We've been asked for a six-axis industrial robot arm that mills stone. The customer supplies machine builders, who put the arm into their own carving cells, so it has to bolt down, plug in and run. Plan on 500 a year. It must carry 210 kg, spindle included, with the wrist centre out at 2,700 mm and the load's centre 240 mm ahead of the tool flange and 270 mm off its axis. The three main axes should do at least 75°/s and the wrist axes 90°/s, and I want no dead sector round the base. The spindle they like is 8 kW at 12,000 rpm with size 40 tapers, but the tool end must be ISO 9409-1-160-6-M10 so they can hang other tools on it.

It'll stand in water and stone slurry, so IP65, in halls from 10 to 45 °C. They give us 400 V three-phase, 22 kW for everything, plus water at 3 bar and air. Their floor plates already exist: eight M24 anchors in four pairs, each pair 190 mm apart and 464 mm out from the centre, and two 20 mm pins 928 mm apart. Base and connectors must stay inside a 1,200 mm square. They move machines with a fork truck, forks up to 150 x 60 mm, so keep the whole thing under 1,600 kg.

The control cabinet is a separate job. Without it I'd like to build the arm for under 45,000 euros. Remember what we are: a foundry with a machine shop. There's money for patterns but none for casting dies or press tools, and we don't cut or grind gears.

# The design

**What the load asks of each axis**

The worst case is the arm stretched out level. 210 kg weighs 2,060 N, and its centre lies 1,250 + 1,101 + 230 + 240 = 2,821 mm from the shoulder, which makes 5.8 kN m. With the arm's own weight I estimate 12.3 kN m at axis 2 and 4.9 kN m at axis 3. Both figures carry the spindle on top of the 210 kg, so they err on the safe side.

At the wrist the load sits √(470² + 270²) = 542 mm from the centre: 1,117 N m, or about 1,210 N m with the hand itself. Axis 6 sees 2,060 x 0.27 = 556 N m.

**Holding the arm up on 22 kW**

A 36 N m motor through 215:1 at 85% gives 6.6 kN m, half of what axis 2 needs. Lifting 12.3 kN m at 84°/s (1.47 rad/s) would also draw 21 kW, the whole supply. So the link needs a counterbalance.

A steel coil spring that pulls from 26 to 44 kN over 270 mm must store about 14 kJ. At some 1.3 J/cm³ that is over 80 kg of wire. I use a hydraulic cylinder with two nitrogen accumulators instead. The area between the 70 mm bore and the 40 mm rod is 2,592 mm², so 170 bar pulls 44 kN. With the link level its lever is 193 mm, which makes 8.5 kN m; I count on 8.0. The motor keeps 4.3 of its rated 6.5 kN m. The worst place is 10° behind upright, where the cylinder has no lever: a forearm held level to the rear asks 4.9 + 7.4 x sin 10° = 6.2 kN m there. If the pressure is lost, motor 2's brake has to hold the arm alone. The 60 N m brake of the other main motors would hold 60 x 215 = 12.9 kN m, only 5% over the 12.3 kN m of a stretched arm, too little for a worn brake or a moving arm. So motor 2 has one of 70 N m, which holds 15.1 kN m, 22% over. Much more would overload reducer 2 in a stop, where its own friction adds to the brake: 15.1 / 0.85 = 17.7 kN m, less about 0.7 that the rotor takes, makes 17.0 of the 17.5 kN m that it bears at peak. The 4.7 kN m left over the load stop the arm, an estimated 2,900 kg m², from full speed in about 38°, and the brake takes some 10 kJ. That heat and the grip of a new brake are still to be checked. Above about 72 N m, the grip must be capped or reducer 2 enlarged.

The hall's temperature and fast strokes move the pressure between an estimated 67 and 270 bar. A gauge contact stops the robot under 55 bar and a rupture disc opens at 330. At 330 bar the 90 mm barrel sees 135 MPa at its bore, and 172 MPa at its mouth, where the lead-in widens it to 74 mm.

**A link on one side only**

A forked link would hold the forearm from both sides, but it needs a second bearing at each joint and boxes in the forearm. One link beside the arm bolts straight to two reducers, whose own bearings carry the joints. The price is twist: about 440 kg beyond the elbow, 255 mm aside, makes 1.1 kN m. In a closed ductile iron box with 13 mm walls round some 30,000 mm², that is a shear of 1,100,000 / (2 x 30,000 x 13) = 1.4 MPa; in shear the iron yields above 100. The harness runs inside it.

**Keeping weight and wiring out of the wet wrist**

Motors in the wrist would be the short way. Three of them weigh about 35 kg, and 1.1 m from the elbow they would add 380 N m to an axis that has little to spare. They would also need plugs where the slurry flies. So they stand one above another behind the elbow and drive three tubes, one inside another: 40 x 3, 30 x 1.2 and 25 x 1.5 mm. Axis 3's coupling crosses over these tubes. Its axis lies 55 mm higher, and it is 36 mm thick there, which leaves 55 − 18 − 20 = 17 mm between them.

The inner tube whirls at an estimated 4,000 rpm and runs at up to 3,070. In the fork, mitre gears and toothed belts carry two of the drives on. All this lies ahead of the reducers, so its play is divided: 0.2 mm on a 48 mm radius is 0.24°, and 0.0015° behind 165:1.

**Motors and reducers**

There are two motor sizes, three of each, with the same brake and resolver in each size, except for motor 2's stronger brake. Ratios of 210 and 215 give 86 and 84°/s near 3,000 rpm. In the wrist, 180, 165 and 100:1 give 100, 110 and 184°/s. An 11 N m motor through 165:1 makes 1,540 N m at 85%, so the reducer's 1,250 N m is the limit there. Axis 6 is rated 650 N m.

Reducers, mitre gears, belts, bearings and seals are bought, since we make no gears. We mill the tubes' splines and the pulleys' grooves ourselves, with form cutters.

**All the way round**

Two fixed buffers on axis 1 would cost a dead sector: a 60 mm dog and two 80 mm buffers take 220 mm of arc at 362 mm radius, or 35°. Instead the column's dog tips a lever from one buffer to the other, and the axis turns ±185°. An overrun at full speed brings about 3.9 kJ, which crushes a steel buffer by 49 mm at 80 kN. That buffer is then replaced. It is rated for only 4 kJ, so the energy has to be worked out with the real masses, and the buffer lengthened if need be.

The leads cross this axis in a rotary cable chain, in a trough round the pedestal. The 15 mm leads bend at 126 mm, which is 8.4 diameters. A two-piece guard and the connector panel close the space.

**Castings without dies**

At 500 a year, patterns pay and welded boxes would eat labour. Base, column, link and swing housing are sand-cast ductile iron. Forearm, wrist root, fork and covers are A356, because iron there would weigh 2.6 times as much on axis 3. The shapes follow from the sand: 1.5° of draft, 3 mm of stock on machined faces, and cored rooms that open through bores and motor seats. The link gets two more holes of about 56 mm to hold its core. The column's wall is 12 mm, doubled by a bead round motor 1's niche, because the counterbalance's pull has to pass round it.

Sheet parts are laser cut, guards are rolled, and shafts and cartridges are turned.

**Connections and lifting**

Two junction boxes stand on the diagonal between two anchor pairs, so every anchor stays free. One takes power, the other data and the resolver board. Water and air enter through the guard. Two pockets of 180 x 90 mm inside, one each side of the column, take the forks.

**Assembly and service**

The column goes onto the base and is bolted from below, before the base is anchored. Then come reducer 2, the link and the forearm with reducer 3 and its motor. The wrist is shimmed on the bench and bolted on whole, and the tubes slide into its splines from the rear. Motor 1 lifts out through its niche. The counterbalance slides off two pins once a crane holds the arm, the pressure is let off and their caps are removed. Six gauge cartridges find each axis's zero, which saves a second encoder per joint.

**Check against the brief**

- Reach: met, 2,701 mm. Payload: not shown yet, since the margins rest on estimated weights. Axis 2 needs up to 6.2 of its 6.5 kN m, and axes 4 and 5 about 1.21 of 1.25. Axis 3 needs 4.91 kN m against 4.90 rated with the spindle counted extra; counted inside the 210 kg, as asked, the need falls by about 35 x 9.81 x 1.42 = 490 N m. Bending the wrist to put the load furthest out adds back 2,060 x 0.072 = 150 N m, which leaves 4.57 of 4.90 kN m. Weighed parts must confirm these sums, or the short axis gets a larger drive.
- Speeds: to be tested under load. The ratios give 84°/s and 100°/s at the slowest, but a full-speed lift can briefly ask 6.2 x 1.47 / 0.85 = 10.7 kW of axis 2's 5 kW motor. Its torque curve must reach 34 N m at 3,000 rpm, or a stronger motor goes in.
- No dead sector: met, ±185°.
- Spindle and tool flange: met, with 8 kW, 12,000 rpm and size 40, and six M10 on 160 mm.
- IP65: to be tested.
- 10 to 45 °C: to be tested on the counterbalance.
- 400 V: met. 22 kW: to be tested. The ratings add up to 30.5 kW with the spindle, so the cabinet must limit what runs together.
- Water and air: both are piped to the spindle; flow to be tested.
- Floor plate: met, with eight M24 holes in pairs 190 mm apart and 464 mm out, and pins 928 mm apart. Square: met, 1,006 mm.
- Forks: met for size; the lift itself is to be tested.
- Mass: not settled. The specified figure is 1,315 kg; adding up the pieces as drawn gives about 1,450 kg of the 1,600 allowed, to be weighed.
- Cost: not costed; bought parts, castings and hours are to be added up against the 45,000 euros. Shared motors, catalogue reducers, sand castings and the missing second encoders serve it.

Weak spots still open: axes 2 to 5 have little margin at their worst poses. With the spindle's hoses on, axes 4 and 6 must stay within half a turn, which the buyer has yet to agree to. The base's thick foot corners may hold shrinkage, so the first castings get cut open, and chills go in there if it shows. Accuracy under cut is still to be measured.

design.py (build123d, millimetres) builds the pieces and their assembly, and ends with product, the parts list, where each made piece names the folder of its shop programs. Part 1 of 6:

FILE: design.py
"""Six-axis heavy robot, 210 kg at 2,700 mm, with a stone milling spindle."""

import math
from bisect import bisect
from collections import defaultdict
from functools import cache, partial
from itertools import accumulate
from typing import NamedTuple

from build123d import *


# ---------------------------------------------------------------- axes and pose
SHOULDER_OUT, SHOULDER_UP = 350, 750
LINK_LENGTH = 1250
ELBOW_DROP = 55
FOREARM_LENGTH = 1100
FLANGE_OUT = 230
SWIVEL = 45  # axis 1, from the side opposite the junction boxes
LEAN = 50  # link arm, forward of upright
DROP = 24  # forearm, under level
BEND = 24  # axis 5; the spindle hangs plumb
FOLD = 90 - LEAN + DROP  # axis 3, from stretched
TRAVEL = {1: (-185, 185), 2: (-56, 90), 3: (-119, 155), 4: (-350, 350), 5: (-125, 125), 6: (-350, 350)}
POSE = {1: SWIVEL, 2: LEAN, 3: FOLD, 4: 0, 5: BEND, 6: 0}
RATIO = {1: 210, 2: 215, 3: 215, 4: 180, 5: 165, 6: 100}

# Link frames: x to the rear, y away from the motors' side, z up when the link stands upright and the forearm level.
FLOOR = Location()
LINK = Pos(-SHOULDER_OUT, 0, SHOULDER_UP) * Rot(0, -LEAN, 0)
ARM = LINK * Pos(0, 0, LINK_LENGTH) * Rot(0, LEAN - DROP, 0) * Pos(0, 0, -ELBOW_DROP)
FORK = ARM * Pos(-FOREARM_LENGTH, 0, 0)
SWING = FORK * Rot(0, BEND, 0)

# ---------------------------------------------------------------- shop sizes
STOCK = 3  # on cast faces that are machined
TAPER_ANGLE = 1.5
DRAFT = math.tan(math.radians(TAPER_ANGLE))
LEAD_IN = 0.5
SLIP, WIDE_SLIP = 0.06, 0.16  # play of a pilot in its seat, and of a large one
SNUG, EASY = 0.01, 0.03  # a bearing's turning ring is pressed (k5), the other slides (G7)
TIGHT = 0.05  # pressed pins and bushes
PITCH = {3: 0.5, 4: 0.7, 5: 0.8, 6: 1, 8: 1.25, 10: 1.5, 12: 1.75, 16: 2, 20: 2.5, 24: 3}
TAP_DRILL = {3: 2.5, 4: 3.3, 5: 4.2, 6: 5, 8: 6.8, 10: 8.5, 12: 10.2, 16: 14, 20: 17.5, 24: 21}
CLEAR = {3: 3.4, 4: 4.5, 5: 5.5, 6: 6.6, 8: 9, 10: 11, 12: 13.5, 16: 17.5, 20: 22, 24: 25}
HEAD = {3: 5.5, 4: 7, 5: 8.5, 6: 10, 8: 13, 10: 16, 12: 18, 16: 24, 20: 30}  # ISO 4762
POINT = 0.3  # a 118 degree drill point's height, in diameters
KEY_W, KEY_H, KEY_L, KEY_SUNK = 6, 4, 18, 2.5  # DIN 6885-3
KEY_ROOM = 1.7  # keyway's depth in a hub
GASKET, SQUEEZED = 1.5, 1.2
SEAL_LEAD = 2, 30  # radial height and angle of a lead-in that a seal passes
LEAD_LONG = SEAL_LEAD[0] / math.tan(math.radians(SEAL_LEAD[1]))

WAYS = {"+X": (1, 0, 0), "-X": (-1, 0, 0), "+Y": (0, 1, 0), "-Y": (0, -1, 0), "+Z": (0, 0, 1), "-Z": (0, 0, -1)}


def on(way, x=0, y=0, z=0):
    """The work plane through a point that looks that way."""
    return Plane((x, y, z), x_dir=WAYS["+Y" if "X" in way else "+X"], z_dir=WAYS[way])


def polar(radius, angle):
    return radius * math.cos(math.radians(angle)), radius * math.sin(math.radians(angle))


def ring(count, circle, first=0):
    return tuple(polar(circle / 2, first + 360 * k / count) for k in range(count))


def radial(radius, angle, z):
    """The plane that looks out from the z axis."""
    return Plane((*polar(radius, angle), z), x_dir=(*polar(1, angle + 90), 0), z_dir=(*polar(1, angle), 0))


def corners(wide, high):
    return tuple((i * wide / 2, k * high / 2) for i, k in ((1, 1), (-1, 1), (-1, -1), (1, -1)))


def rounded(long, wide, radius, x=0, y=0):
    return [(x + u, y + v, radius) for u, v in corners(long, wide)]


def both_sides(half):
    return [*half, *((x, -y, radius) for x, y, radius in half[::-1])]


CENTRE = ((0, 0),)


class Seat(NamedTuple):
    """A round machined face with all above it cleared. open: the cored hole in it; keep: the spigot left standing; seal: an O-ring slides into it."""

    name: str
    at: Plane
    d: float
    rise: float
    open: float = 0
    keep: float = 0
    fit: bool = False
    seal: bool = False


class Groove(NamedTuple):
    """A circlip's groove in a milled bore, up from the plane."""

    name: str
    at: Plane
    d: float
    rise: float


class Flat(NamedTuple):
    """A face milled right across."""

    name: str
    at: Plane
    long: float
    wide: float
    rise: float


class Slot(NamedTuple):
    """A keyseat along the plane's x, with its floor on the plane."""

    name: str
    at: Plane
    long: float
    wide: float
    rise: float


class Holes(NamedTuple):
    """Holes down from a plane. spot: a spot face or counterbore that comes down to the plane from rise above it."""

    name: str
    at: Plane
    spots: tuple
    d: float
    depth: float
    tap: bool = False
    through: bool = False
    ream: bool = False
    spot: float = 0
    rise: float = 0
    fine: float = 0  # a fine thread's pitch

    @property
    def pitch(self):
        return self.fine or PITCH.get(self.d)

    @property
    def tapped(self):
        """A blind thread runs on by the tap's lead."""
        return self.depth + (1.25 * self.pitch if self.tap and not self.through else 0)

    @property
    def drilled(self):
        return self.depth + (0 if self.through else 3 * self.pitch if self.tap else 2 * self.ream)

    @property
    def drill(self):
        if self.tap:
            return self.d - self.fine if self.fine else TAP_DRILL[self.d]
        return round(self.d) - (0.1 if self.d < 13 else 0.5) if self.ream else self.d


# Zeroing: the probe screws onto a gauge on one link, and finds where the gauge's pin drops deepest into a notch in the next
GAUGE_REACH, LONG_REACH = 22, 36
GAUGE_ARM, HOLDER_THICK = 48, 8
GAUGE_DOWEL, GAUGE_DOWELS = 4, ((0, -10), (0, 10))  # reamed through holder and pad together at assembly, and pressed into both
PLUGS = {8: (1, 8), 16: (1.5, 10)}  # DIN 906 lubricant plugs: pitch and length


def gauge_hole(at, depth, **more):
    return Holes("gauge", at, CENTRE, 12, depth, tap=True, through=True, fine=1, **more)


def holder_holes(at):
    return Holes("gauge holder", at, CENTRE, 5, 10, tap=True), Holes("gauge dowels", at, GAUGE_DOWELS, GAUGE_DOWEL - 0.02, HOLDER_THICK, ream=True)


def notch(at):
    return Holes("zero notch", at, CENTRE, 8, 1, rise=1)


def port(name, at, depth, spots=CENTRE, d=16):
    return Holes(name, at, spots, d, depth, tap=True, through=True, rise=1, fine=PLUGS[d][0])


class Reducer(NamedTuple):
    """A cycloidal reducer: output face at z = 0, input face at -length."""

    d: float
    body: float
    carrier: float
    length: float
    pilot: float
    flange: float
    case_screw: int
    case_spots: tuple
    out_screw: int
    out_spots: tuple
    input: float
    back_ports: tuple = ()
    grip: float = 0  # of screws that pass through the carrier
    caps: tuple = ()  # where a driver reaches them

    @property
    def seat(self):
        return self.length - self.pilot

    @property
    def ports(self):
        """Grease inlet and outlet, opposite each other in the back or in the rim of the flange."""
        d = 16 if self.d > 300 else 8
        faces = [on("-Z", *spot, -self.length) for spot in self.back_ports] or [radial(self.d / 2, a, self.flange / 2 - self.seat) for a in (45, 225)]
        return [port("grease port", at, PLUGS[d][1], d=d) for at in faces]


class Motor(NamedTuple):
    """A servo motor: flange face at z = 0, shaft along +z, sockets on +x."""

    side: float
    length: float
    flange: float
    spigot: float
    circle: float
    screw: int
    shaft: float
    shaft_length: float
    stator: float
    rotor: float

    @property
    def spots(self):
        return ring(4, self.circle, 45)


# ---------------------------------------------------------------- drives
POST_R, POST_ANGLES = 65, [post + step for post in (0, 120, 240) for step in (-24, 0, 24)]
POSTS, BENT_POSTS = (tuple(polar(POST_R, angle + turn) for angle in POST_ANGLES) for turn in (0, BEND))
CLOCK_AT = 60  # one dowel, in a radial slot, clocks a wrist carrier; its nine M12 screws hold 4,800 N m by friction
CARRIER_PIN = (polar(POST_R, CLOCK_AT),)
BACK_WALL, CAP_D, CAP_HIGH, SUNK_HEAD = 8, 22, 7, 8.5
GEAR_1 = Reducer(460, 390, 340, 165, 25, 40, 16, ring(16, 426, 11.25), 20, ring(12, 280, 15), 50)
GEAR_2 = Reducer(395, 330, 290, 150, 25, 36, 16, ring(16, 364, 11.25), 20, ring(12, 235, 15), 50, ring(2, 292, 90))
GEAR_3 = Reducer(325, 270, 236, 120, 48, 30, 12, ring(16, 298, 11.25), 16, ring(12, 190, 15), 50)
GEAR_4 = Reducer(220, 186, 160, 104, 72, 26, 8, ring(16, 203, 11.25), 12, POSTS, 56, grip=76, caps=POSTS)
GEAR_5 = GEAR_4._replace(length=80, pilot=0, flange=16, back_ports=ring(2, 92, 90), grip=54, caps=BENT_POSTS)
GEAR_6 = Reducer(180, 144, 126, 70, 34, 14, 8, ring(8, 162, 22.5), 10, ring(8, 76, 22.5), 36)
MAIN = Motor(192, 282, 16, 180, 215, 12, 32, 58, 166, 100)
SMALL = Motor(126, 217, 13, 110, 130, 8, 20, 40, 100, 58)
SPIGOT_HIGH = 3.5
MOTOR_GAP = 30  # from a main motor's flange to its reducer
RECESS = 4  # a carrier's pilot in the link that it drives

GEAR_1_AT = on("-Z", z=170)
GEAR_2_AT = on("+Y", -SHOULDER_OUT, 85, SHOULDER_UP)
GEAR_3_AT = on("+Y", 0, 190, ELBOW_DROP)
GEAR_4_AT = on("-X", 342)
GEAR_5_AT = on("+Y", y=-48)
GEAR_6_AT = on("-X", -198)
MOTOR_1_AT = GEAR_1_AT.offset(-GEAR_1.length - MOTOR_GAP)
MOTOR_2_AT = GEAR_2_AT.offset(-GEAR_2.length - MOTOR_GAP)
MOTOR_3_AT = on("+Y", 0, -130, ELBOW_DROP)

# Counterbalance: pin on the column's tail, crank on the link's heel. Charged to 100 bar at its shortest and 20 C, with 0.1 l of oil to spare,
# it reaches 170 bar, 44 kN and 8,000 N m after 270 mm of stroke, with the link level. Fast strokes between 5 and 55 C give 67 to 270 bar
LOW_BAR, BURST_BAR, RATED_BAR = 55, 330, 350  # the gauge's contact opens; the rupture disc lets go; the weakest parts
TAIL_PIN, CRANK = (480, 605), 210
PIN_D, PIN_CORE, PIN_DEEP, PIN_FACE, EYE_WIDE = 50, 39, 55, 258, 50  # the pins have no step, and bend to 155 MPa at 270 bar
PIN_SEAT = PIN_D - EASY - TIGHT
LOCK_OUT, LOCK_LONG = 50, 25

# Stops, a degree past each end of axes 1, 2, 3 and 5. Each buffer is struck on its face, and backed by a cast lug
BUFFER_SIZE, BUFFER_SPOTS, BUFFER_FLOOR = (50, 80, 40), ring(2, 48, 90), 6
LUG_WIDE = 70
STRUCK = LUG_WIDE / 2 + BUFFER_SIZE[2]  # from a lug's middle to its buffers' faces
OVERRUN = math.radians(1)
STOP_1_R, DOG_R, DOG_Z, DOG_SIZE, DOG_HAUNCH = 356, 362, 230, (54, 60), 22
STOP_2_R, STOP_2_AT, STOP_2_Y = 282, -60, 143
STOP_3_R, STOP_3_Y, STRIKER_HALF = 210, 151, 10
STOP_5_R = 161


# ---------------------------------------------------------------- features
def spin(profile, at=Plane.XY, mode=Mode.ADD):
    """Revolves corners (diameter, height), or (diameter, height, radius), about a plane's normal."""
    with BuildSketch(Plane(at.origin, at.x_dir, -at.y_dir)) as half:
        outline([(p[0] / 2, *p[1:]) for p in profile])
    revolve(half.sketch.faces(), Axis(at.origin, at.z_dir), mode=mode)


def outline(points, mode=Mode.ADD):
    """Sketches a polygon; a third number rounds that corner."""
    face = Face(Wire.make_polygon([p[:2] for p in points]))
    for x, y, radius in (p for p in points if len(p) > 2):
        face = face.fillet_2d(radius, [face.vertices().sort_by_distance((x, y, 0))[0]])
    add(face, mode=mode)


def disc(d, z0, z1, at=Plane.XY, mode=Mode.ADD, spots=CENTRE):
    with BuildSketch(at.offset(z0)) as plan:
        with Locations(*spots):
            Circle(d / 2)
    extrude(plan.sketch, z1 - z0, dir=at.z_dir, mode=mode)


def block(long, wide, z0, z1, radius=0, at=Plane.XY, mode=Mode.ADD, spots=CENTRE):
    with BuildSketch(at.offset(z0)) as plan:
        with Locations(*spots):
            RectangleRounded(long, wide, radius) if radius else Rectangle(long, wide)
    extrude(plan.sketch, z1 - z0, dir=at.z_dir, mode=mode)


def stack(layers, at=Plane.XY, mode=Mode.ADD):
    """Lofts straight between rounded rectangles (height, long, wide, corner radius)."""
    faces = []
    for z, long, wide, radius in layers:
        with BuildSketch(at.offset(z)) as layer:
            RectangleRounded(long, wide, radius)
        faces.append(layer.sketch.face())
    loft(faces, ruled=True, mode=mode)


def boss(d, down, at, up=STOCK):
    """A cast boss with its stock, drafted toward the parting that lies down under its face."""
    spin([(0, -down), (d + 2 * DRAFT * (down + up), -down), (d, up), (0, up)], at)


def pad(long, wide, radius, down, at, up=STOCK):
    grow = 2 * DRAFT * (down + up)
    stack([(-down, long + grow, wide + grow, radius + grow / 2), (up, long, wide, radius)], at)


def drafted(points, at, *heights, mode=Mode.ADD):
    """A cast lug: its outline on a plane, drawn up or down from there with draft."""
    with BuildSketch(at) as plan:
        outline(points)
    face = plan.sketch.face()
    for high in heights:
        way = at.z_dir * math.copysign(1, high)
        extrude(face if face.normal_at().dot(way) > 0 else -face, abs(high), dir=way, taper=TAPER_ANGLE, mode=mode)


def about_y(angle, x=0, y=0, z=0):
    """The plane that looks at the motors' side, with its x so far up from the rear."""
    return Plane(on("-Y", x, y, z).location * Rot(0, 0, angle))


def flanks(name, lug, half):
    """The threads for the buffers on both sides of a lug that points along its plane's x."""
    return [Holes(f"{name} {k}", Plane(lug.location * Pos(0, side * half) * Rot(side * (TAPER_ANGLE - 90), 0, 0)), BUFFER_SPOTS, 8, 15, tap=True, rise=1) for k, side in enumerate((1, -1))]


def roofed(x, way):
    """Cuts an end off at x with draft to both sides of the parting y = 0."""
    with BuildSketch(Plane.XY.offset(-400)) as plan:
        outline([(x + way * 130 * DRAFT, 0), (x, 130), (x + way * 100, 130), (x + way * 100, -130), (x, -130)])
    extrude(plan.sketch, 800, dir=(0, 0, 1), mode=Mode.SUBTRACT)


def machine(cuts):
    """Takes seats, grooves, flats, keyseats and holes out of the piece being built."""
    for cut in cuts:
        if isinstance(cut, Seat):
            wide, deep = (SEAL_LEAD[0], LEAD_LONG) if cut.seal else (LEAD_IN, LEAD_IN)
            wall = [(cut.d, cut.rise - deep), (cut.d + 2 * wide, cut.rise)] if cut.fit and not cut.keep else [(cut.d, cut.rise)]
            inside = [(cut.keep - 2 * LEAD_IN, cut.rise), (cut.keep, cut.rise - LEAD_IN)] if cut.fit and cut.keep else [(cut.keep, cut.rise)]
            spin([(cut.keep, 0), (cut.d, 0), *wall, *inside], cut.at, Mode.SUBTRACT)
        elif isinstance(cut, Groove):
            disc(cut.d, 0, cut.rise, cut.at, Mode.SUBTRACT)
        elif isinstance(cut, Flat):
            block(cut.long, cut.wide, 0, cut.rise, at=cut.at, mode=Mode.SUBTRACT)
        elif isinstance(cut, Slot):
            with BuildSketch(cut.at) as plan:
                SlotOverall(cut.long, cut.wide)
            extrude(plan.sketch, cut.rise, dir=cut.at.z_dir, mode=Mode.SUBTRACT)
        else:
            with BuildPart(mode=Mode.PRIVATE) as hole:
                mouth = [(0, cut.rise), (cut.spot, cut.rise), (cut.spot, 0), (cut.d, 0)] if cut.spot else [(0, cut.rise), (cut.d, cut.rise)]
                run_on = [(cut.drill, -cut.tapped), (cut.drill, -cut.drilled)] if cut.drilled > cut.depth else []
                spin([*mouth, (cut.d, -cut.tapped), *run_on, (0, -cut.drilled - (0 if cut.through else POINT * cut.drill))])
            add([cut.at.location * Pos(spot) * hole.part for spot in cut.spots], mode=Mode.SUBTRACT)


def pin_lock(x, z=0):
    """The thread of the set screw that holds a counterbalance pin in its lug."""
    at = on("+X", x + LOCK_OUT, PIN_FACE - 25, z)
    return Holes("pin lock", at, CENTRE, 12, 28, tap=True, through=True), Holes("pin lock mouth", at, CENTRE, CLEAR[12], 6.5, rise=1)


def table(*cuts):
    return {cut.name: cut for cut in cuts}


def section(x, y0, y1, z0, z1, n0, n1, crown):
    """A link's outline at x: y0 to y1 on the parting, z0 under and z1 over it at y = crown. n: 2 round, 6 nearly square."""
    edges = []
    for high, power in ((z1, n1), (z0, n0)):
        lean, fine = DRAFT * abs(high), []
        for k in range(401):
            across, rise = math.cos(k * math.pi / 400), math.sin(k * math.pi / 400) ** (2 / power) * (k < 400)
            half = (y1 - crown if across > 0 else crown - y0) - lean * rise
            fine.append(Vector(x, crown + half * math.copysign(abs(across) ** (2 / power), across), high * rise))
        run = [0, *accumulate((b - a).length for a, b in zip(fine, fine[1:]))]
        spots = [(bisect(run, s := run[-1] * k / 12) - 1, s) for k in range(1, 12)]
        points = [fine[0], *(fine[i] + (fine[i + 1] - fine[i]) * ((s - run[i]) / (run[i + 1] - run[i])) for i, s in spots), fine[-1]]
        ways = [Vector(0, -lean, way * high).normalized() * (run[-1] / 12) for way in (1, -1)]
        edges.append(Edge.make_spline(points, ways, parameters=list(range(13)), scale=False))
    return Wire(edges)


def evenly(rows, count=20):
    """Rows at even steps, on curves through the given ones that never overshoot them."""
    steps = [math.hypot(b[0] - a[0], max(abs(v - u) for u, v in zip(a[1:5], b[1:5]))) for a, b in zip(rows, rows[1:])]
    rates = [[(v - u) / h for u, v in zip(a, b)] for a, b, h in zip(rows, rows[1:], steps)]
    slopes = [rates[0], *([2 * p * q / (p + q) if p * q > 0 else 0 for p, q in zip(a, b)] for a, b in zip(rates, rates[1:])), rates[-1]]
    for i in range(count):
        s, k = i * sum(steps) / (count - 1), 0
        while k < len(steps) - 1 and s > steps[k]:
            s, k = s - steps[k], k + 1
        t, h = s / steps[k], steps[k]
        weights = (1 + 2 * t) * (1 - t) ** 2, t * t * (3 - 2 * t), t * (1 - t) ** 2 * h, t * t * (t - 1) * h
        yield [sum(w * v for w, v in zip(weights, values)) for values in zip(rows[k], rows[k + 1], slopes[k], slopes[k + 1])]


def hull(rows, at, mode=Mode.ADD):
    """Lofts a link's body through its rows."""
    add(Solid.make_loft([at * section(*row) for row in evenly(rows)]), mode=mode)


def hollow(rows, wall):
    """The rows of the room inside a wall."""
    inside = []
    for k, row in enumerate(rows):
        a, b = rows[max(k - 1, 0)], rows[min(k + 1, len(rows) - 1)]
        sides = [row[i] + (wall if i % 2 else -wall) * math.hypot(1, (b[i] - a[i]) / (b[0] - a[0])) for i in range(1, 5)]
        inside.append((row[0], *sides, *row[5:]))
    return inside


def casting(skin, core, cuts):
    with BuildPart() as piece:
        add(skin)
        add(core, mode=Mode.SUBTRACT)
        machine(cuts.values())
    return piece.part


# ---------------------------------------------------------------- base
BASE_HALF, FOOT_HALF, BASE_HIGH, FOOT_HIGH = 503, 165, 68, 45
DECK_D, DECK_HIGH, BASE_WALL = 842, 95, 22
ANCHOR_OUT, ANCHOR_APART = 464, 190
GUARD_Z, GUARD_THICK, GUARD_GAP, GUARD_SPLIT = (72, 312), 2, 38, 210
GUARD_ARCS = {"front": (GUARD_SPLIT + 0.1, 360 + SWIVEL - GUARD_GAP / 2), "rear": (SWIVEL + GUARD_GAP / 2, GUARD_SPLIT - 0.1)}  # each half comes off sideways
GUARD_SCREW_Z, GUARD_SCREWS = 85, (*range(218, 379, 40), *range(74, 201, 42))
PANEL = Rot(0, 0, SWIVEL - 90)  # midway between two feet, so that the boxes leave all eight anchors free
PANEL_Y, PANEL_THICK, PANEL_WIDE, PANEL_FOOT, FOOT_WIDE = 402, 5, 372, 38, 220
# The leads cross axis 1 in a rotary cable chain. Its lower run lies in a trough round the pedestal, and its links' stops carry the upper run
CHAIN_SIZE, CHAIN_ROOM = (62, 44), (54, 37)
LOOP_R, LOOP_BEND, TROUGH_Z, TROUGH_WIDE = 283, 115, 40, 86
LOOP_START, LOOP_TURN, LOOP_END = 90, 168, 45  # its end in the trough, its bend, and its end under the column
LOOP_BRACKET, LOOP_SPOTS = (74, 30), ring(2, 64)
LOOP_FOOT = Plane(Rot(0, 0, LOOP_START) * Pos(LOOP_R, 0, TROUGH_Z))
TOWER = Rot(0, 0, SWIVEL + 90) * Pos(0, STOP_1_R, DECK_HIGH)  # axis 1's trailing stop: x along the rim, y outward
TOWER_SPOTS, TOWER_GRIP = tuple((x, -10) for x in (-100, -62, 62, 100)), BASE_WALL - 2
ANCHORS = tuple(spot for x, y in corners(ANCHOR_APART, 2 * ANCHOR_OUT) for spot in ((x, y), (y, x)))


PEDESTAL = on("+Z", z=GEAR_1_AT.origin.Z)
PEDESTAL_THICK = 30
BASE_CUTS = table(
    Holes("drain holes", on("+Z", z=TROUGH_Z), ring(8, 610, 22.5), 8, BASE_WALL + 2, through=True),
    Seat("underside", on("-Z"), 1070, STOCK + 1, 840),
    Seat("pedestal top", PEDESTAL.offset(RECESS), 400, STOCK + 1, 210),
    Seat("carrier seat", PEDESTAL, GEAR_1.carrier, RECESS, 210, fit=True),
    Seat("deck", on("+Z", z=DECK_HIGH), DECK_D + 20, STOCK + 1, keep=640),
    Seat("guard seat", on("+Z", z=GUARD_Z[0]), DECK_D + 42, DECK_HIGH - GUARD_Z[0], keep=DECK_D),
    Holes("carrier screws", on("-Z", z=PEDESTAL.origin.Z - PEDESTAL_THICK), GEAR_1.out_spots, CLEAR[20], PEDESTAL_THICK, through=True, spot=33, rise=4),
    Holes("anchors", on("+Z", z=FOOT_HIGH), ANCHORS, CLEAR[24], FOOT_HIGH, through=True, spot=48, rise=5),
    Holes("locating pins", on("+Z", z=FOOT_HIGH + STOCK), ring(2, 2 * ANCHOR_OUT), 20, FOOT_HIGH + STOCK, through=True, ream=True),
    Holes("panel screws", Plane(PANEL * Pos(0, PANEL_Y - 23, DECK_HIGH)), tuple((x, 0) for x in (-90, -30, 30, 90)), 8, BASE_WALL + 6, tap=True, through=True),
    Holes("earth stud", on("+Z", *polar(370, 15), DECK_HIGH), CENTRE, 8, BASE_WALL + 6, tap=True, through=True),
    Holes("loop holder", LOOP_FOOT, LOOP_SPOTS, 5, 12, tap=True),
    Holes("stop screws", Plane(TOWER * on("-Z", z=-TOWER_GRIP).location), TOWER_SPOTS, CLEAR[16], TOWER_GRIP, through=True, spot=28, rise=4),
    Holes("stop drain", Plane(TOWER), ((22, 12),), 12, BASE_WALL + 6, through=True),
    *(Holes(f"guard screw {a}", radial(DECK_D / 2, a, GUARD_SCREW_Z), CENTRE, 6, 12, tap=True, rise=1) for a in GUARD_SCREWS),
)


@cache
def base_skin():
    top = PEDESTAL.origin.Z + RECESS + STOCK
    with BuildPart() as skin:
        with BuildSketch(Plane.XY.offset(-STOCK)):
            quarter = [Vector(BASE_HALF, FOOT_HALF), Vector(FOOT_HALF, BASE_HALF)]
            outline([(*tuple(p.rotate(Axis.Z, turn))[:2], 60) for turn in range(0, 360, 90) for p in quarter])
        extrude(amount=BASE_HIGH + STOCK, taper=6)
        fillet(skin.edges().group_by(Axis.Z)[-1], 14)
        for turn in range(0, 360, 90):  # the anchors sit in sunk pads
            at = Plane((*polar(ANCHOR_OUT + 33, turn), FOOT_HIGH + STOCK), x_dir=(*polar(1, turn), 0))
            stack([(0, 120, 262, 26), (BASE_HIGH - FOOT_HIGH, 132, 274, 32)], at, Mode.SUBTRACT)
        deck, inner, outer = DECK_HIGH + STOCK, 2 * LOOP_R - TROUGH_WIDE, 2 * LOOP_R + TROUGH_WIDE
        spin([(0, 40), (DECK_D + 9, 40), (DECK_D + 6, deck), (inner, deck), (inner, top), (220, top), (200, top - 12), (0, top - 12)])
        spin([(382, top), (384, top - 14), (inner, TROUGH_Z, 6), (outer, TROUGH_Z, 5), (outer + 8, top)], mode=Mode.SUBTRACT)
    return skin.part


@cache
def base_core():
    """The hollow under deck, trough and pedestal, with eight ribs"""
    under, floor, roof = DECK_HIGH - BASE_WALL, TROUGH_Z - BASE_WALL, PEDESTAL.origin.Z - PEDESTAL_THICK - 2
    with BuildPart() as core:
        spin([(0, -STOCK), (868, -STOCK), (864, 28, 10), (806, 52, 10), (802, under, 10), (698, under, 8), (694, floor, 20), (452, floor, 20), (358, roof, 10),
              (225, roof), (190, roof + 10), (0, roof + 10)])
        for turn in range(0, 360, 45):
            stack([(5, 236, 14, 5), (roof + 2, 244, 22, 9)], Plane((*polar(324, turn), 0), x_dir=(*polar(1, turn), 0)), Mode.SUBTRACT)
    return core.part


def make_base():
    return casting(base_skin(), base_core(), BASE_CUTS)


# ---------------------------------------------------------------- trailing stop
# The column's dog tips the lever from one buffer to the other, and then bears on its head: axis 1 turns 5 degrees past the half turn each way.
# An overrun at full speed, stretched and with 210 kg, brings 3.9 kJ. The lever's ear then crushes a buffer by 49 mm at 80 kN, in 18 degrees more of tilt;
# the dog bears 113 kN and bends to 225 MPa. That buffer is changed afterwards.
LEVER_PIVOT, LEVER_PIN, LEVER_TILT = 30, 25, 45
LEVER_LONG, LEVER_NECK, LEVER_HALF, LEVER_EAR, LEVER_THICK = 186, 125, 25, 30, 50
CRASH_D, CRASH_HIGH, CRASH_STUD, CRASH_SPOTS = 56, 80, 16, ((-152, -4), (152, -4))
TOWER_FOOT = LEVER_PIVOT + (LEVER_NECK - LEVER_HALF) * math.cos(math.radians(LEVER_TILT)) - CRASH_HIGH
CHEEKS_LONG, CHEEKS_Y, TOWER_HIGH = 224, (-39, 43), 62
TOWER_EDGE = [(186, CHEEKS_Y[0], 32), (186, 26, 32), (90, 50, 20)]
HORN_Y, HORN_WIDE, HORN_TOP = (36, 60), 56, 211
HOLDER_R = 404
TOWER_CUTS = table(
    Flat("foot", on("-Z"), 376, 124, STOCK + 1),
    Holes("screws", on("-Z"), TOWER_SPOTS, 16, TOWER_FOOT + 1, tap=True, through=True),
    Holes("pin", on("+Y", 0, HORN_Y[1], LEVER_PIVOT), CENTRE, LEVER_PIN - 0.03, HORN_Y[1] - CHEEKS_Y[0], through=True, ream=True),
    Holes("buffers", on("+Z", z=TOWER_FOOT), CRASH_SPOTS, 12, TOWER_FOOT, tap=True, through=True),
    notch(on("+Z", 0, HOLDER_R - STOP_1_R, HORN_TOP)),
)


@cache
def tower_skin():
    foot = Plane.XY.offset(-STOCK)
    with BuildPart() as skin:
        drafted([*TOWER_EDGE, *((-x, y, radius) for x, y, radius in TOWER_EDGE[::-1])], foot, TOWER_FOOT + STOCK)
        drafted(rounded(CHEEKS_LONG, CHEEKS_Y[1] - CHEEKS_Y[0], 6, y=sum(CHEEKS_Y) / 2), foot, TOWER_HIGH + STOCK)
        drafted(rounded(HORN_WIDE, HORN_Y[1] - HORN_Y[0], 8, y=sum(HORN_Y) / 2), foot, HORN_TOP + STOCK)
    return skin.part


@cache
def tower_prints():
    with BuildPart() as prints:
        drafted(rounded(CHEEKS_LONG + 30, LEVER_THICK + 8, 5), Plane.XY.offset(TOWER_FOOT), TOWER_HIGH - TOWER_FOOT + 30)
        add(tower_skin(), mode=Mode.SUBTRACT)
    return prints.part


@cache
def tower_core():
    """The gap between the cheeks, and the lever's well in the foot."""
    side = [(CHEEKS_LONG / 2, TOWER_HIGH), (CHEEKS_LONG / 2, TOWER_FOOT), (46, TOWER_FOOT), (32, 10), (32, -STOCK)]
    with BuildPart() as core:
        with BuildSketch(Plane.XZ):
            outline([*side, *((-x, z) for x, z in side[::-1])])
        extrude(amount=LEVER_THICK / 2 + SHIM + 0.2, both=True)
        add(tower_prints())
    return core.part


def make_stop_housing():
    return casting(tower_skin(), tower_core(), TOWER_CUTS)


# ---------------------------------------------------------------- column
# x, bottom, top, far side, near side, fullness far and near, height of the crown
COLUMN_ROWS = [
    (-586, 722, 778, -14, 62, 3, 2.6, 750),
    (-570, 660, 840, -20, 118, 4, 2.8, 748),
    (-530, 566, 906, -24, 160, 5, 3, 735),
    (-470, 452, 956, -26, 200, 5, 3, 700),
    (-410, 362, 980, -26, 232, 5, 3, 660),
    (-350, 280, 988, -26, 255, 5, 3, 620),
    (-260, 222, 974, -26, 275, 5, 3, 560),
    (-165, 210, 940, -26, 286, 5, 3, 520),
    (-35, 210, 858, -30, 288, 5, 3, 490),
    (100, 210, 782, -95, 270, 4, 3, 470),
    (245, 222, 710, -150, 225, 4, 3.2, 460),
    (380, 300, 668, -150, 165, 4, 3.5, 470),
    (455, 372, 650, -130, 125, 4, 3.5, 500),
    (488, 425, 628, -100, 88, 3.5, 3, 520),
]
COLUMN_WALL = 12
DISC_D, DISC_Z = 856, (316, 346)
RING_D, CHEEK_Y = 486, 37
WINDOW, WINDOW_SIZE, WINDOW_TILT = (-332, 742), (207, 172), -30
WINDOW_RIM = 20, 7  # the bead round the oval pocket: wide and high
# Motor 1 is lowered through a niche. The counterbalance's pull passes round it, so its corners are well rounded and its edge has a bead inside
NICHE_X, NICHE_Y, NICHE_Z, NICHE_ROUND = (-109, 141), (-104, 150), (403, 929), (25, 40)
NICHE_BEAD = 45, 2 * COLUMN_WALL  # wide and thick
# Two pads inside the far wall feed reducer 1's screw ring as it freezes: where the riser stands on the wall, and the pad's outline
FEED_PADS = {(-320, 26, 415): [(-350, 340), (-350, 440, 25), (-280, 440, 25), (-180, 340)],
             (210, 142, 435): [(170, 340), (170, 465, 25), (250, 465, 25), (250, 340)]}
FEED_PAD_THICK = 58
POCKET_PAD = on("-Y", -70, -300, 470)
HARNESS_UP, HARNESS_OUT, LEAD_HOLE = (292, 0), (400, 455), (-165, 700)
HOLDERS_AT, GAUGE_1_AT, DISC_FALL, FLOOR_HOLE = (273, 228, 135), 150, 1.1, 76
BRACKET_ROW, BRACKET_BOLTS = 305, tuple((x, 0) for x in (-105, -35, 35, 105))  # of the far fork pocket
UNDERSIDE = GEAR_1_AT.offset(-GEAR_1.seat)
FLANGE_D, FLANGE_THICK, FLANGE_SPOTS = 270, 25, ring(4, 250)
LOAD_POINTS, WASHER = ((-10, -270, 660), (230, -206, 620), (420, -142, 580)), 2
# Reducer 2's grease inlet and outlet run through two bosses, each sealed to the reducer's back by an O-ring
PORT_BOSS, PORT_RING, PORT_RING_ROOM = 36, (17, 5), 4
PORT_RING_SEAT = PORT_RING[0] + 2 * PORT_RING[1] - 0.4  # grips its ring, which stays there while the reducer is offered up
GREASE_SEATS = [Plane(GEAR_2_AT.location * Pos(*spot, -GEAR_2.length - PORT_RING_ROOM)) for spot in GEAR_2.back_ports]
SKIRT_R, GAUGE_2_Y = 246, 58
GAUGE_2_PAD = Plane((-SHOULDER_OUT, GAUGE_2_Y - GAUGE_ARM, SHOULDER_UP + SKIRT_R + GAUGE_REACH - HOLDER_THICK), x_dir=WAYS["+Y"])
LUG_2 = Plane(about_y(STOP_2_AT, -SHOULDER_OUT, STOP_2_Y, SHOULDER_UP).location * Pos(STOP_2_R, 0) * Rot(180, 0, 0))


def fall(y):
    """The column's disc thins away from the parting."""
    return abs(y) * math.tan(math.radians(DISC_FALL))


def on_disc(angle, radius=HOLDER_R):
    x, y = polar(radius, angle)
    return Plane(Pos(x, y, DISC_Z[1] - fall(y)) * Rot(math.copysign(DISC_FALL, -y), 0, 0) * Rot(0, 0, angle))


def under_disc(angle, radius):
    x, y = polar(radius, angle)
    return Plane(Pos(x, y, DISC_Z[0] + fall(y)) * Rot(math.copysign(DISC_FALL, y), 0, 0) * Rot(0, 0, angle) * Rot(180, 0, 0))


def gabled(d, z0, z1, edge):
    with BuildPart(mode=Mode.PRIVATE) as plate:
        disc(d, z0 - 20, z1 + 20)
        split(bisect_by=Plane(Pos(0, 0, z0) * Rot(DISC_FALL, 0, 0)))
        split(bisect_by=Plane(Pos(0, 0, z1) * Rot(-DISC_FALL, 0, 0)), keep=Keep.BOTTOM)
        if edge:
            fillet(plate.edges().filter_by(GeomType.LINE, reverse=True), edge)
        split(bisect_by=Plane.XZ, keep=Keep.BOTTOM)
        mirror(about=Plane.XZ)
    return plate.part


LOOP_HEAD = under_disc(LOOP_END, LOOP_R)
COLUMN_CUTS = table(
    Holes("drain holes", on("-Z", z=DISC_Z[0]), tuple(polar(380, a + half) for half in (0, 180) for a in (57, 78, 102, 123)), 8, 30, through=True),
    Seat("reducer 1 face", UNDERSIDE, 494, 7, 380),
    Seat("reducer 1 pilot", UNDERSIDE.offset(-27), GEAR_1.body, 27, 370, fit=True, seal=True),
    Seat("motor flange seat", MOTOR_1_AT, FLANGE_D, 23, 196, fit=True, seal=True),
    Flat("dog's end", on("-Z", DOG_R, 0, DOG_Z), DOG_SIZE[0] + 6, DOG_SIZE[1] + 8, 9),
    Seat("reducer 2 face", GEAR_2_AT.offset(-GEAR_2.seat), GEAR_2.d + 5, STOCK + 1, 316),
    Seat("reducer 2 pilot", GEAR_2_AT.offset(-GEAR_2.length - 1), GEAR_2.body, GEAR_2.pilot + 1, 250, fit=True, seal=True),
    *(Seat(f"grease seal {k}", at, PORT_RING_SEAT, PORT_RING_ROOM - 1) for k, at in enumerate(GREASE_SEATS, 1)),
    Seat("tail lug", on("+Y", TAIL_PIN[0], PIN_FACE, TAIL_PIN[1]), 120, STOCK + 1),
    Seat("tail pin bore", on("+Y", TAIL_PIN[0], PIN_FACE - PIN_DEEP, TAIL_PIN[1]), PIN_SEAT, PIN_DEEP, fit=True),
    Seat("motor 2 face", on("-Y", *MOTOR_2_AT.origin), 262, STOCK + 1, 146),
    Seat("motor 2 spigot", on("-Y", *MOTOR_2_AT.origin).offset(-5), MAIN.spigot, 5, 146, fit=True),
    Flat("fork pocket pad", POCKET_PAD, 330, 150, STOCK + 1),
    Holes("reducer 1 screws", UNDERSIDE, GEAR_1.case_spots, 16, 27, tap=True),
    Holes("motor flange screws", MOTOR_1_AT, FLANGE_SPOTS, 10, 17, tap=True),
    Holes("reducer 2 screws", GEAR_2_AT.offset(-GEAR_2.seat), GEAR_2.case_spots, 16, 28, tap=True),
    Holes("motor 2 screws", on("-Y", *MOTOR_2_AT.origin), MAIN.spots, 12, 28, tap=True, through=True),
    Holes("fork pocket screws", POCKET_PAD, tuple((x, -25) for x in (-120, -40, 40, 120)), 16, 28, tap=True),
    Holes("bracket screws", Plane(on_disc(90, BRACKET_ROW).location * Rot(0, 0, -90)), BRACKET_BOLTS, 16, 20, tap=True, through=True),
    Holes("floor drains", on("-Z", z=DISC_Z[0]), ((262, 90), (262, -90), (-262, 90)), 10, 36, through=True),
    Holes("loop holder", LOOP_HEAD, LOOP_SPOTS, 5, 12, tap=True),
    *flanks("buffer 2", LUG_2, LUG_WIDE / 2),
    port("grease ports", on("-Y", *MOTOR_2_AT.origin).offset(STOCK), 30, tuple((x, -y) for x, y in GEAR_2.back_ports)),
    *(Holes(f"conduit holder {a}", on_disc(a), CENTRE, 8, 22, tap=True, through=True) for a in HOLDERS_AT),
    *(Holes(f"load point {k}", on("-Y", *at), CENTRE, 10, 24, tap=True, through=True, spot=22, rise=12) for k, at in enumerate(LOAD_POINTS)),
    *pin_lock(*TAIL_PIN),
    Slot("gauge pad", on("+Y", -SHOULDER_OUT, -26, GAUGE_2_PAD.origin.Z + 11), 96, 22, CHEEK_Y + 26),
    *holder_holes(GAUGE_2_PAD),
    gauge_hole(on_disc(GAUGE_1_AT), 24),
)


def window(grow, near, far, mode=Mode.ADD):
    """The oval pocket round motor 2, between two depths on the near side."""
    ends = []
    for depth in (far, near):
        with BuildSketch(on("-Y", WINDOW[0], -depth, WINDOW[1])) as oval:
            Ellipse(*(r + grow - DRAFT * (depth - 200) for r in WINDOW_SIZE), rotation=WINDOW_TILT)
        ends.append(oval.sketch.face())
    loft(ends, ruled=True, mode=mode)


def niche(grow=0):
    """Motor 1's niche, drafted to both sides of the parting, and so much larger all round."""
    (front, rear), (near, far), (floor, top) = ((low - grow, high + grow) for low, high in (NICHE_X, NICHE_Y, NICHE_Z))
    small, large = (radius + grow for radius in NICHE_ROUND)
    with BuildPart(mode=Mode.PRIVATE) as room:
        with BuildSketch(Plane.XY.offset(floor)) as plan:
            outline([(front - DRAFT * near, near, small), (rear + DRAFT * near, near, large), (rear, 0), (rear - DRAFT * far, far), (front + DRAFT * far, far), (front, 0)])
        extrude(plan.sketch, top - floor, dir=(0, 0, 1))
        fillet(room.edges().group_by(Axis.Z)[0].sort_by_distance((rear, far / 2, floor))[0], large)
    return room.part


@cache
def column_skin():
    face = UNDERSIDE.origin.Z - STOCK
    with BuildPart() as skin:
        hull(COLUMN_ROWS, Plane.XZ)
        split(bisect_by=Plane.XY.offset(DISC_Z[0] + 10))
        roofed(COLUMN_ROWS[-1][0] - 4, 1)
        with BuildPart():
            hull(COLUMN_ROWS, Plane.XZ.offset(WINDOW_RIM[1]))
            window(WINDOW_RIM[0], 330, 60, Mode.INTERSECT)
        add([gabled(DISC_D, *DISC_Z, 3), gabled(488, face - STOCK, DISC_Z[1] - 10, 0)])
        spin([(0, 330), (520, 330), (456, 360, 12), (350, 366, 12), (310, 392, 12), (0, 397)])
        spin([(0, -16), (RING_D - 1, -16, 6), (RING_D, 0), (RING_D - 2, CHEEK_Y, 8), (0, CHEEK_Y)], on("+Y", -SHOULDER_OUT, 0, SHOULDER_UP))
        spin([(0, -40), (108, -40, 30), (112, 0), (98, PIN_FACE + STOCK), (0, PIN_FACE + STOCK)], on("+Y", TAIL_PIN[0], 0, TAIL_PIN[1]))
        pad(310, 120, 20, 150, POCKET_PAD)
        for at in LOAD_POINTS:
            boss(34, 16, on("-Y", *at), up=2)
        with BuildPart():  # the dog, haunched to the disc on both sides
            half, root = DOG_SIZE[1] / 2, DISC_Z[0] + 2
            drafted(rounded(DOG_SIZE[0], 100, 3, DOG_R, DOG_Z + 48.5), Plane.XZ, 2 * half, -2 * half)
            with BuildSketch(Plane.YZ) as front:
                side = [(half, DOG_Z - STOCK), (half, root - DOG_HAUNCH - 2, 20), (half + DOG_HAUNCH + 2, root)]
                outline([*side, *((-y, *more) for y, *more in side[::-1])])
            extrude(front.sketch, DISC_D / 2, dir=(1, 0, 0), mode=Mode.INTERSECT)
        root = 2 * DRAFT * STOP_2_Y
        drafted(rounded(BUFFER_SIZE[0] + root, LUG_WIDE + root, 9), LUG_2.offset(-STOP_2_Y), STOP_2_Y + 43)
        drafted(rounded(BUFFER_SIZE[0] + root + 2, 2 * STRUCK, 12), LUG_2.offset(-STOP_2_Y), STOP_2_Y - 47)
        drafted(rounded(64, 34, 4, -SHOULDER_OUT, GAUGE_2_PAD.origin.Z + STOCK - 17), Plane.XZ, 23, -35)
    return skin.part


@cache
def column_prints():
    """Where the core passes through the walls: oval pocket, niche, reducer seats and harness holes."""
    with BuildPart() as prints:
        window(0, 330, -MOTOR_2_AT.origin.Y + STOCK)
        add(niche())
        with BuildPart():  # motor 1's well leaves the flange a seat all round, and drains by a gutter to the far side
            stack([(-100, 200, 70, 5), (0, 206, 76, 8), (100, 200, 70, 5)], on("+Y", z=387))
            disc(FLANGE_D - 12, 340, 430, mode=Mode.INTERSECT)
        stack([(0, 26, 56, 6), (215, 16, 46, 3)], on("+Y", -55, 0, 386))
        spin([(0, 56), (384, 50), (384, -29), (290, -32), (264, -32), (264, -52), (0, -52)], UNDERSIDE)
        spin([(0, -110), (150, -110), (150, -70), (324, -70), (324, -37), (416, -37), (430, 20), (430, CHEEK_Y), (427, 90), (0, 90)], on("+Y", -SHOULDER_OUT, 0, SHOULDER_UP))
        for at in GREASE_SEATS:
            top = PORT_RING_ROOM - 1 + STOCK
            spin([(0, -2), (PORT_BOSS + 4, -2), (PORT_BOSS, top), (0, top)], at, Mode.SUBTRACT)
        spin([(0, 268), (FLOOR_HOLE, 270), (FLOOR_HOLE, 370), (0, 370)], on("+Z", *HARNESS_UP))
        boss(PIN_CORE, 80, COLUMN_CUTS["tail lug"].at, up=35)
        spin([(0, 80), (74, 80), (67, 205), (0, 205)], on("-Y", HARNESS_OUT[0], 0, HARNESS_OUT[1]))
    return prints.part


@cache
def column_core():
    with BuildPart() as core:
        hull(hollow(COLUMN_ROWS, COLUMN_WALL)[2:-1], Plane.XZ)
        with BuildPart(mode=Mode.SUBTRACT):
            add(niche(NICHE_BEAD[0]))
            split(bisect_by=Plane((0, 40, 0), z_dir=(1, -1, 0)))  # the bead runs out toward the shoulder ring, which is thick itself
            hull(hollow(COLUMN_ROWS, NICHE_BEAD[1])[2:-1], Plane.XZ, Mode.SUBTRACT)
        spin([(0, 100), (1200, 100), (1200, 348), (490, 348), (460, 362), (354, 368), (314, 394), (0, 399)], mode=Mode.SUBTRACT)
        spin([(0, -98), (330, -98), (420, -80), (462, -20), (500, -10), (500, 60), (0, 60)], on("+Y", -SHOULDER_OUT, 0, SHOULDER_UP), Mode.SUBTRACT)
        window(COLUMN_WALL, 340, 84, Mode.SUBTRACT)
        spin([(0, -15), (74, -15, 12), (66, PIN_FACE - PIN_DEEP - 12, 12), (0, PIN_FACE - PIN_DEEP - 12)], on("+Y", TAIL_PIN[0], 0, TAIL_PIN[1]))
        block(300, 50, -48, 10, 12, POCKET_PAD, Mode.SUBTRACT, ((0, -25),))
        block(76, 170, -STOP_2_Y - 2, 0, 20, LUG_2, Mode.SUBTRACT, ((-9, 0),))
        for (_, wall, _), edge in FEED_PADS.items():
            drafted(edge, on("-Y", y=wall), FEED_PAD_THICK, mode=Mode.SUBTRACT)
        add(core.solids().sort_by(SortBy.VOLUME)[-1], mode=Mode.REPLACE)
        add(column_prints())
        disc(56, -170, -90, on("+X", 0, *LEAD_HOLE))
    return core.part


def make_column():
    return casting(column_skin(), column_core(), COLUMN_CUTS)


# ---------------------------------------------------------------- link arm
LINK_PARTING = 215
LINK_PLANE = Plane((0, LINK_PARTING, 0), x_dir=(0, 0, 1), z_dir=(0, 1, 0))
# along the link, half width, near side, far side
LINK_SIZES = [(60, 212, 120, 246), (180, 194, 128, 252), (300, 181, 146, 282), (430, 167, 158, 304), (600, 152, 168, 318),
              (780, 139, 175, 326), (950, 132, 182, 328), (1100, 140, 189, 322), (1215, 152, 193, 312)]
LINK_ROWS = [(s, -half, half, near - LINK_PARTING, far - LINK_PARTING, 4.5, 3.2, 0) for s, half, near, far in LINK_SIZES]
LINK_WALL = 13
HUB_D, HUB_Y, HUB_MOUTH = 500, (45, 255), 296
TOP_D, TOP_Y, TOP_MOUTH = 330, (186, 325), 240  # the elbow's hub
CORE_HOLES, CORE_HOLE_D = (400, 805), 56
LINK_BOSS = on("-Y", -76, 179, 968)  # a ringed boss on the near face, under the elbow
WEB, WEB_FOOT = 30, 410
FEED_RIBS, FEED_RIB_WIDE = (30, 150, 270), 50  # on the shoulder's web; the hub's rim is fed through them as it freezes
HARNESS_EXIT = 860
CLAMP_S, CLAMP_UP, EARTH_S = 104, 70, -50  # on the hub's web: the conduit's holder, and the earth screw
LID_SPOTS = {mouth: ring(6, mouth + 22, 30) for mouth in (HUB_MOUTH, TOP_MOUTH)}


EAR_FACE = STRUCK + STOP_2_R * OVERRUN
EAR = [(205, EAR_FACE), (STOP_2_R + 17, EAR_FACE, 6), (STOP_2_R + 7, EAR_FACE + 32, 12), (150, 185)]
STRIKER_AT, STRIKER_TOP, GAUGE_3_R = 180 - sum(TRAVEL[3]) / 2, 178, 195
LUG_3_HALF = 180 - (TRAVEL[3][1] - TRAVEL[3][0]) / 2 - STRIKER_HALF - math.degrees(OVERRUN)

STRUCK_3 = [about_y(side * LUG_3_HALF - 90, 0, STOP_3_Y, LINK_LENGTH).location * Pos(STOP_3_R, 0) * Rot(side * (TAPER_ANGLE - 90), 0, 0) * Rot(0, 0, 90) for side in (1, -1)]


def wedge(half, back, inner, outer):
    """A lug between two flanks that lie so far behind the rays at half an angle each way."""
    side = [(*tuple(Vector(r, -back).rotate(Axis.Z, half))[:2], 7) for r in (inner, outer)]
    return [*side, *((x, -y, radius) for x, y, radius in side[::-1])]


LINK_CUTS = table(
    Holes("clamp holes", on("+Y", y=330), tuple((0, -s) for s in CORE_HOLES), TAP_DRILL[8], 60, through=True),
    Seat("shoulder face", on("-Y", y=GEAR_2_AT.origin.Y - RECESS), 330, STOCK + 1, 170),
    Seat("reducer 2 seat", on("-Y", y=GEAR_2_AT.origin.Y), GEAR_2.carrier, RECESS, 170, fit=True),
    Seat("elbow face", on("-Y", 0, TOP_Y[0], LINK_LENGTH), TOP_D + 4, STOCK + 1, 130),
    Seat("reducer 3 seat", on("-Y", 0, GEAR_3_AT.origin.Y, LINK_LENGTH), GEAR_3.carrier, RECESS, 130, fit=True),
    Seat("shoulder cover face", on("+Y", y=HUB_Y[1]), HUB_MOUTH + 44, STOCK + 2, HUB_MOUTH - 6),
    Seat("elbow cover face", on("+Y", 0, TOP_Y[1], LINK_LENGTH), TOP_MOUTH + 44, STOCK + 2, TOP_MOUTH - 6),
    Seat("heel", on("+Y", CRANK, PIN_FACE), 100, STOCK + 1),
    Seat("heel pin bore", on("+Y", CRANK, PIN_FACE - PIN_DEEP), PIN_SEAT, PIN_DEEP, fit=True),
    Holes("reducer 2 screws", on("+Y", y=GEAR_2_AT.origin.Y + WEB), GEAR_2.out_spots, CLEAR[20], WEB, through=True, spot=33, rise=4),
    Holes("reducer 3 screws", on("+Y", 0, GEAR_3_AT.origin.Y + WEB, LINK_LENGTH), GEAR_3.out_spots, CLEAR[16], WEB, through=True, spot=27, rise=4),
    Holes("shoulder cover screws", on("+Y", y=HUB_Y[1]), LID_SPOTS[HUB_MOUTH], 6, 16, tap=True, through=True),
    Holes("elbow cover screws", on("+Y", 0, TOP_Y[1], LINK_LENGTH), LID_SPOTS[TOP_MOUTH], 6, 16, tap=True, through=True),
    Holes("conduit holder", on("+Y", 0, GEAR_2_AT.origin.Y + WEB, CLAMP_S), CENTRE, 8, 14, tap=True, spot=26, rise=4),
    Holes("earth screw", on("+Y", 0, GEAR_2_AT.origin.Y + WEB - 9, EARTH_S), CENTRE, 8, 17, tap=True, through=True, spot=26, rise=3),
    *pin_lock(CRANK),
    *(Holes(f"buffer 3 {k}", Plane(at * Pos(0, 0, -BUFFER_SIZE[2])), BUFFER_SPOTS, 8, 15, tap=True, rise=1) for k, at in enumerate(STRUCK_3)),
    gauge_hole(on("+Y", *(about_y(STRIKER_AT, 0, STRIKER_TOP + LONG_REACH, LINK_LENGTH).location * Pos(GAUGE_3_R, 0)).position), 30, spot=22, rise=STOCK + 1),
    notch(on("+Z", 0, GAUGE_2_Y, SKIRT_R)),
)


@cache
def link_skin():
    (near, far), web = HUB_Y, GEAR_2_AT.origin.Y - RECESS - STOCK
    with BuildPart() as skin:
        hull(LINK_ROWS, LINK_PLANE)
        dish = [(0, web + 12), (160, web + 12), (180, web), (316, web), (330, web + 8), (424, web + 8, 10), (436, near, 4)]
        spin([*dish, (HUB_D - 9, near, 8), (HUB_D, LINK_PARTING), (HUB_D - 3, far + STOCK, 30), (0, far + STOCK)], on("+Y"))
        near, far = TOP_Y[0] - STOCK, TOP_Y[1] + STOCK
        spin([(0, near + 12), (120, near + 12), (140, near), (TOP_D - 2, near, 5), (TOP_D, LINK_PARTING), (TOP_D - 6, far, 18), (0, far)], on("+Y", z=LINK_LENGTH))
        spin([(0, 192), (102, 192, 10), (104, LINK_PARTING), (94, PIN_FACE + STOCK), (0, PIN_FACE + STOCK)], on("+Y", CRANK))
        spin([(0, -12), (74, -12), (68, 0), (52, 0), (46, -3), (0, -3)], LINK_BOSS)
        for end, side in zip(TRAVEL[2], (1, -1)):
            ear = [(x, side * (y - DRAFT * (LINK_PARTING - STOP_2_Y)), *radius) for x, y, *radius in EAR]
            drafted(ear, about_y(STOP_2_AT - end, y=LINK_PARTING), LINK_PARTING - STOP_2_Y + 41, -10)
        down = LINK_PARTING - STOP_3_Y
        drafted(wedge(LUG_3_HALF, BUFFER_SIZE[2] - DRAFT * down, STOP_3_R - 36, STOP_3_R + 44), about_y(-90, 0, LINK_PARTING, LINK_LENGTH), down + 26)
        drafted(rounded(70, 36, 17, GAUGE_3_R - 17), about_y(STRIKER_AT, 0, LINK_PARTING, LINK_LENGTH), LINK_PARTING - TOP_Y[0] - 2, -2)
    return skin.part


@cache
def link_prints():
    with BuildPart() as prints:
        for s, mouth, far in ((0, HUB_MOUTH, HUB_Y[1]), (LINK_LENGTH, TOP_MOUTH, TOP_Y[1])):
            boss(mouth - 3, 30, on("+Y", 0, far, s), up=50)
        for s in CORE_HOLES:
            boss(CORE_HOLE_D - 3, 45, on("-Y", 0, 165, s), up=50)
        boss(PIN_CORE, 85, LINK_CUTS["heel"].at, up=35)
        spin([(0, 90), (64, 90), (64, 175), (0, 177)], on("-X", 0, LINK_PARTING + 30, HARNESS_EXIT))
    return prints.part


@cache
def link_core():
    with BuildPart() as core:
        hull(hollow(LINK_ROWS, LINK_WALL), LINK_PLANE)
        web, roof = GEAR_2_AT.origin.Y + WEB + 2, HUB_Y[1] - LINK_WALL
        spin([(0, web - 10), (160, web - 10), (185, web), (300, web), (340, web - 12), (HUB_D - 36, web - 12, 12), (HUB_D - 30, roof, 20), (0, roof)], on("+Y"))
        for angle in FEED_RIBS:
            rib = Plane(about_y(angle, y=web).location * Pos(190, 0))
            stack([(1, 110, FEED_RIB_WIDE, 4), (14, 110, FEED_RIB_WIDE + 26, 4)], rib, Mode.SUBTRACT)
        web, roof = GEAR_3_AT.origin.Y + WEB + 2, TOP_Y[1] - LINK_WALL
        # The elbow's web keeps its thickness under all of the carrier's screws, and tapers from there into the link's wall
        spin([(0, TOP_Y[0]), (WEB_FOOT, TOP_Y[0]), (GEAR_3.carrier, web + STOCK), (0, web + STOCK)], on("+Y", z=LINK_LENGTH), Mode.SUBTRACT)
        spin([(0, web - 10), (120, web - 10), (145, web), (TOP_D - 30, web, 8), (TOP_D - 34, roof, 8), (0, roof)], on("+Y", z=LINK_LENGTH))
        disc(94, 184, 260, on("+Y", CRANK), Mode.SUBTRACT)
        block(38, 64, 0, LINK_PARTING - STOP_3_Y + 12, 14, about_y(-90, 0, LINK_PARTING, LINK_LENGTH), spots=((STOP_3_R - 8, 0),))
        add(link_prints())
    return core.part


def make_link_arm():
    return casting(link_skin(), link_core(), LINK_CUTS)


# ---------------------------------------------------------------- forearm
ARM_FRONT, ARM_REAR, ARM_WALL = -490, 173, 11
# x, bottom, top, half width, fullness
ARM_SIZES = [(-497, -115, 115, 115, 2), (-440, -115, 117, 115, 2), (-360, -116, 130, 115, 2), (-280, -117, 148, 115, 2.1), (-150, -116, 168, 114, 2.3),
             (0, -100, 176, 112, 2.5), (100, -78, 166, 102, 2.5), (160, -50, 135, 76, 2.4)]
ARM_ROWS = [(x, low, high, -half, half, n, n, (low + high) / 2) for x, low, high, half, n in ARM_SIZES]
CASE_HALF, CASE_WIDE = 250, 176  # the belt case behind the elbow
MOTOR_PITCH, PLATE_THICK = 168, 22
BULKHEAD = (95, 117)
ROOT_FLANGE, ROOT_PILOT, ROOT_SPOTS = 254, 190, ring(12, 234, 15)
PLATE_SPOTS = tuple((y, z) for y in (-74, 74) for z in (-225, -84, 84, 225))
PLATE_DOWELS = ((74, 45), (-74, -45))
RAIL_FEET = ((-330, 148), (135, 256))
VALVE_SPOTS = ((-440, 0), (-360, 0))
ELBOW_FACE = GEAR_3_AT.offset(-GEAR_3.seat)
ARM_BOSS = on("-Y", -187, -97, 118)
LOAD_SPOTS = ((55, -122), (-45, -122))
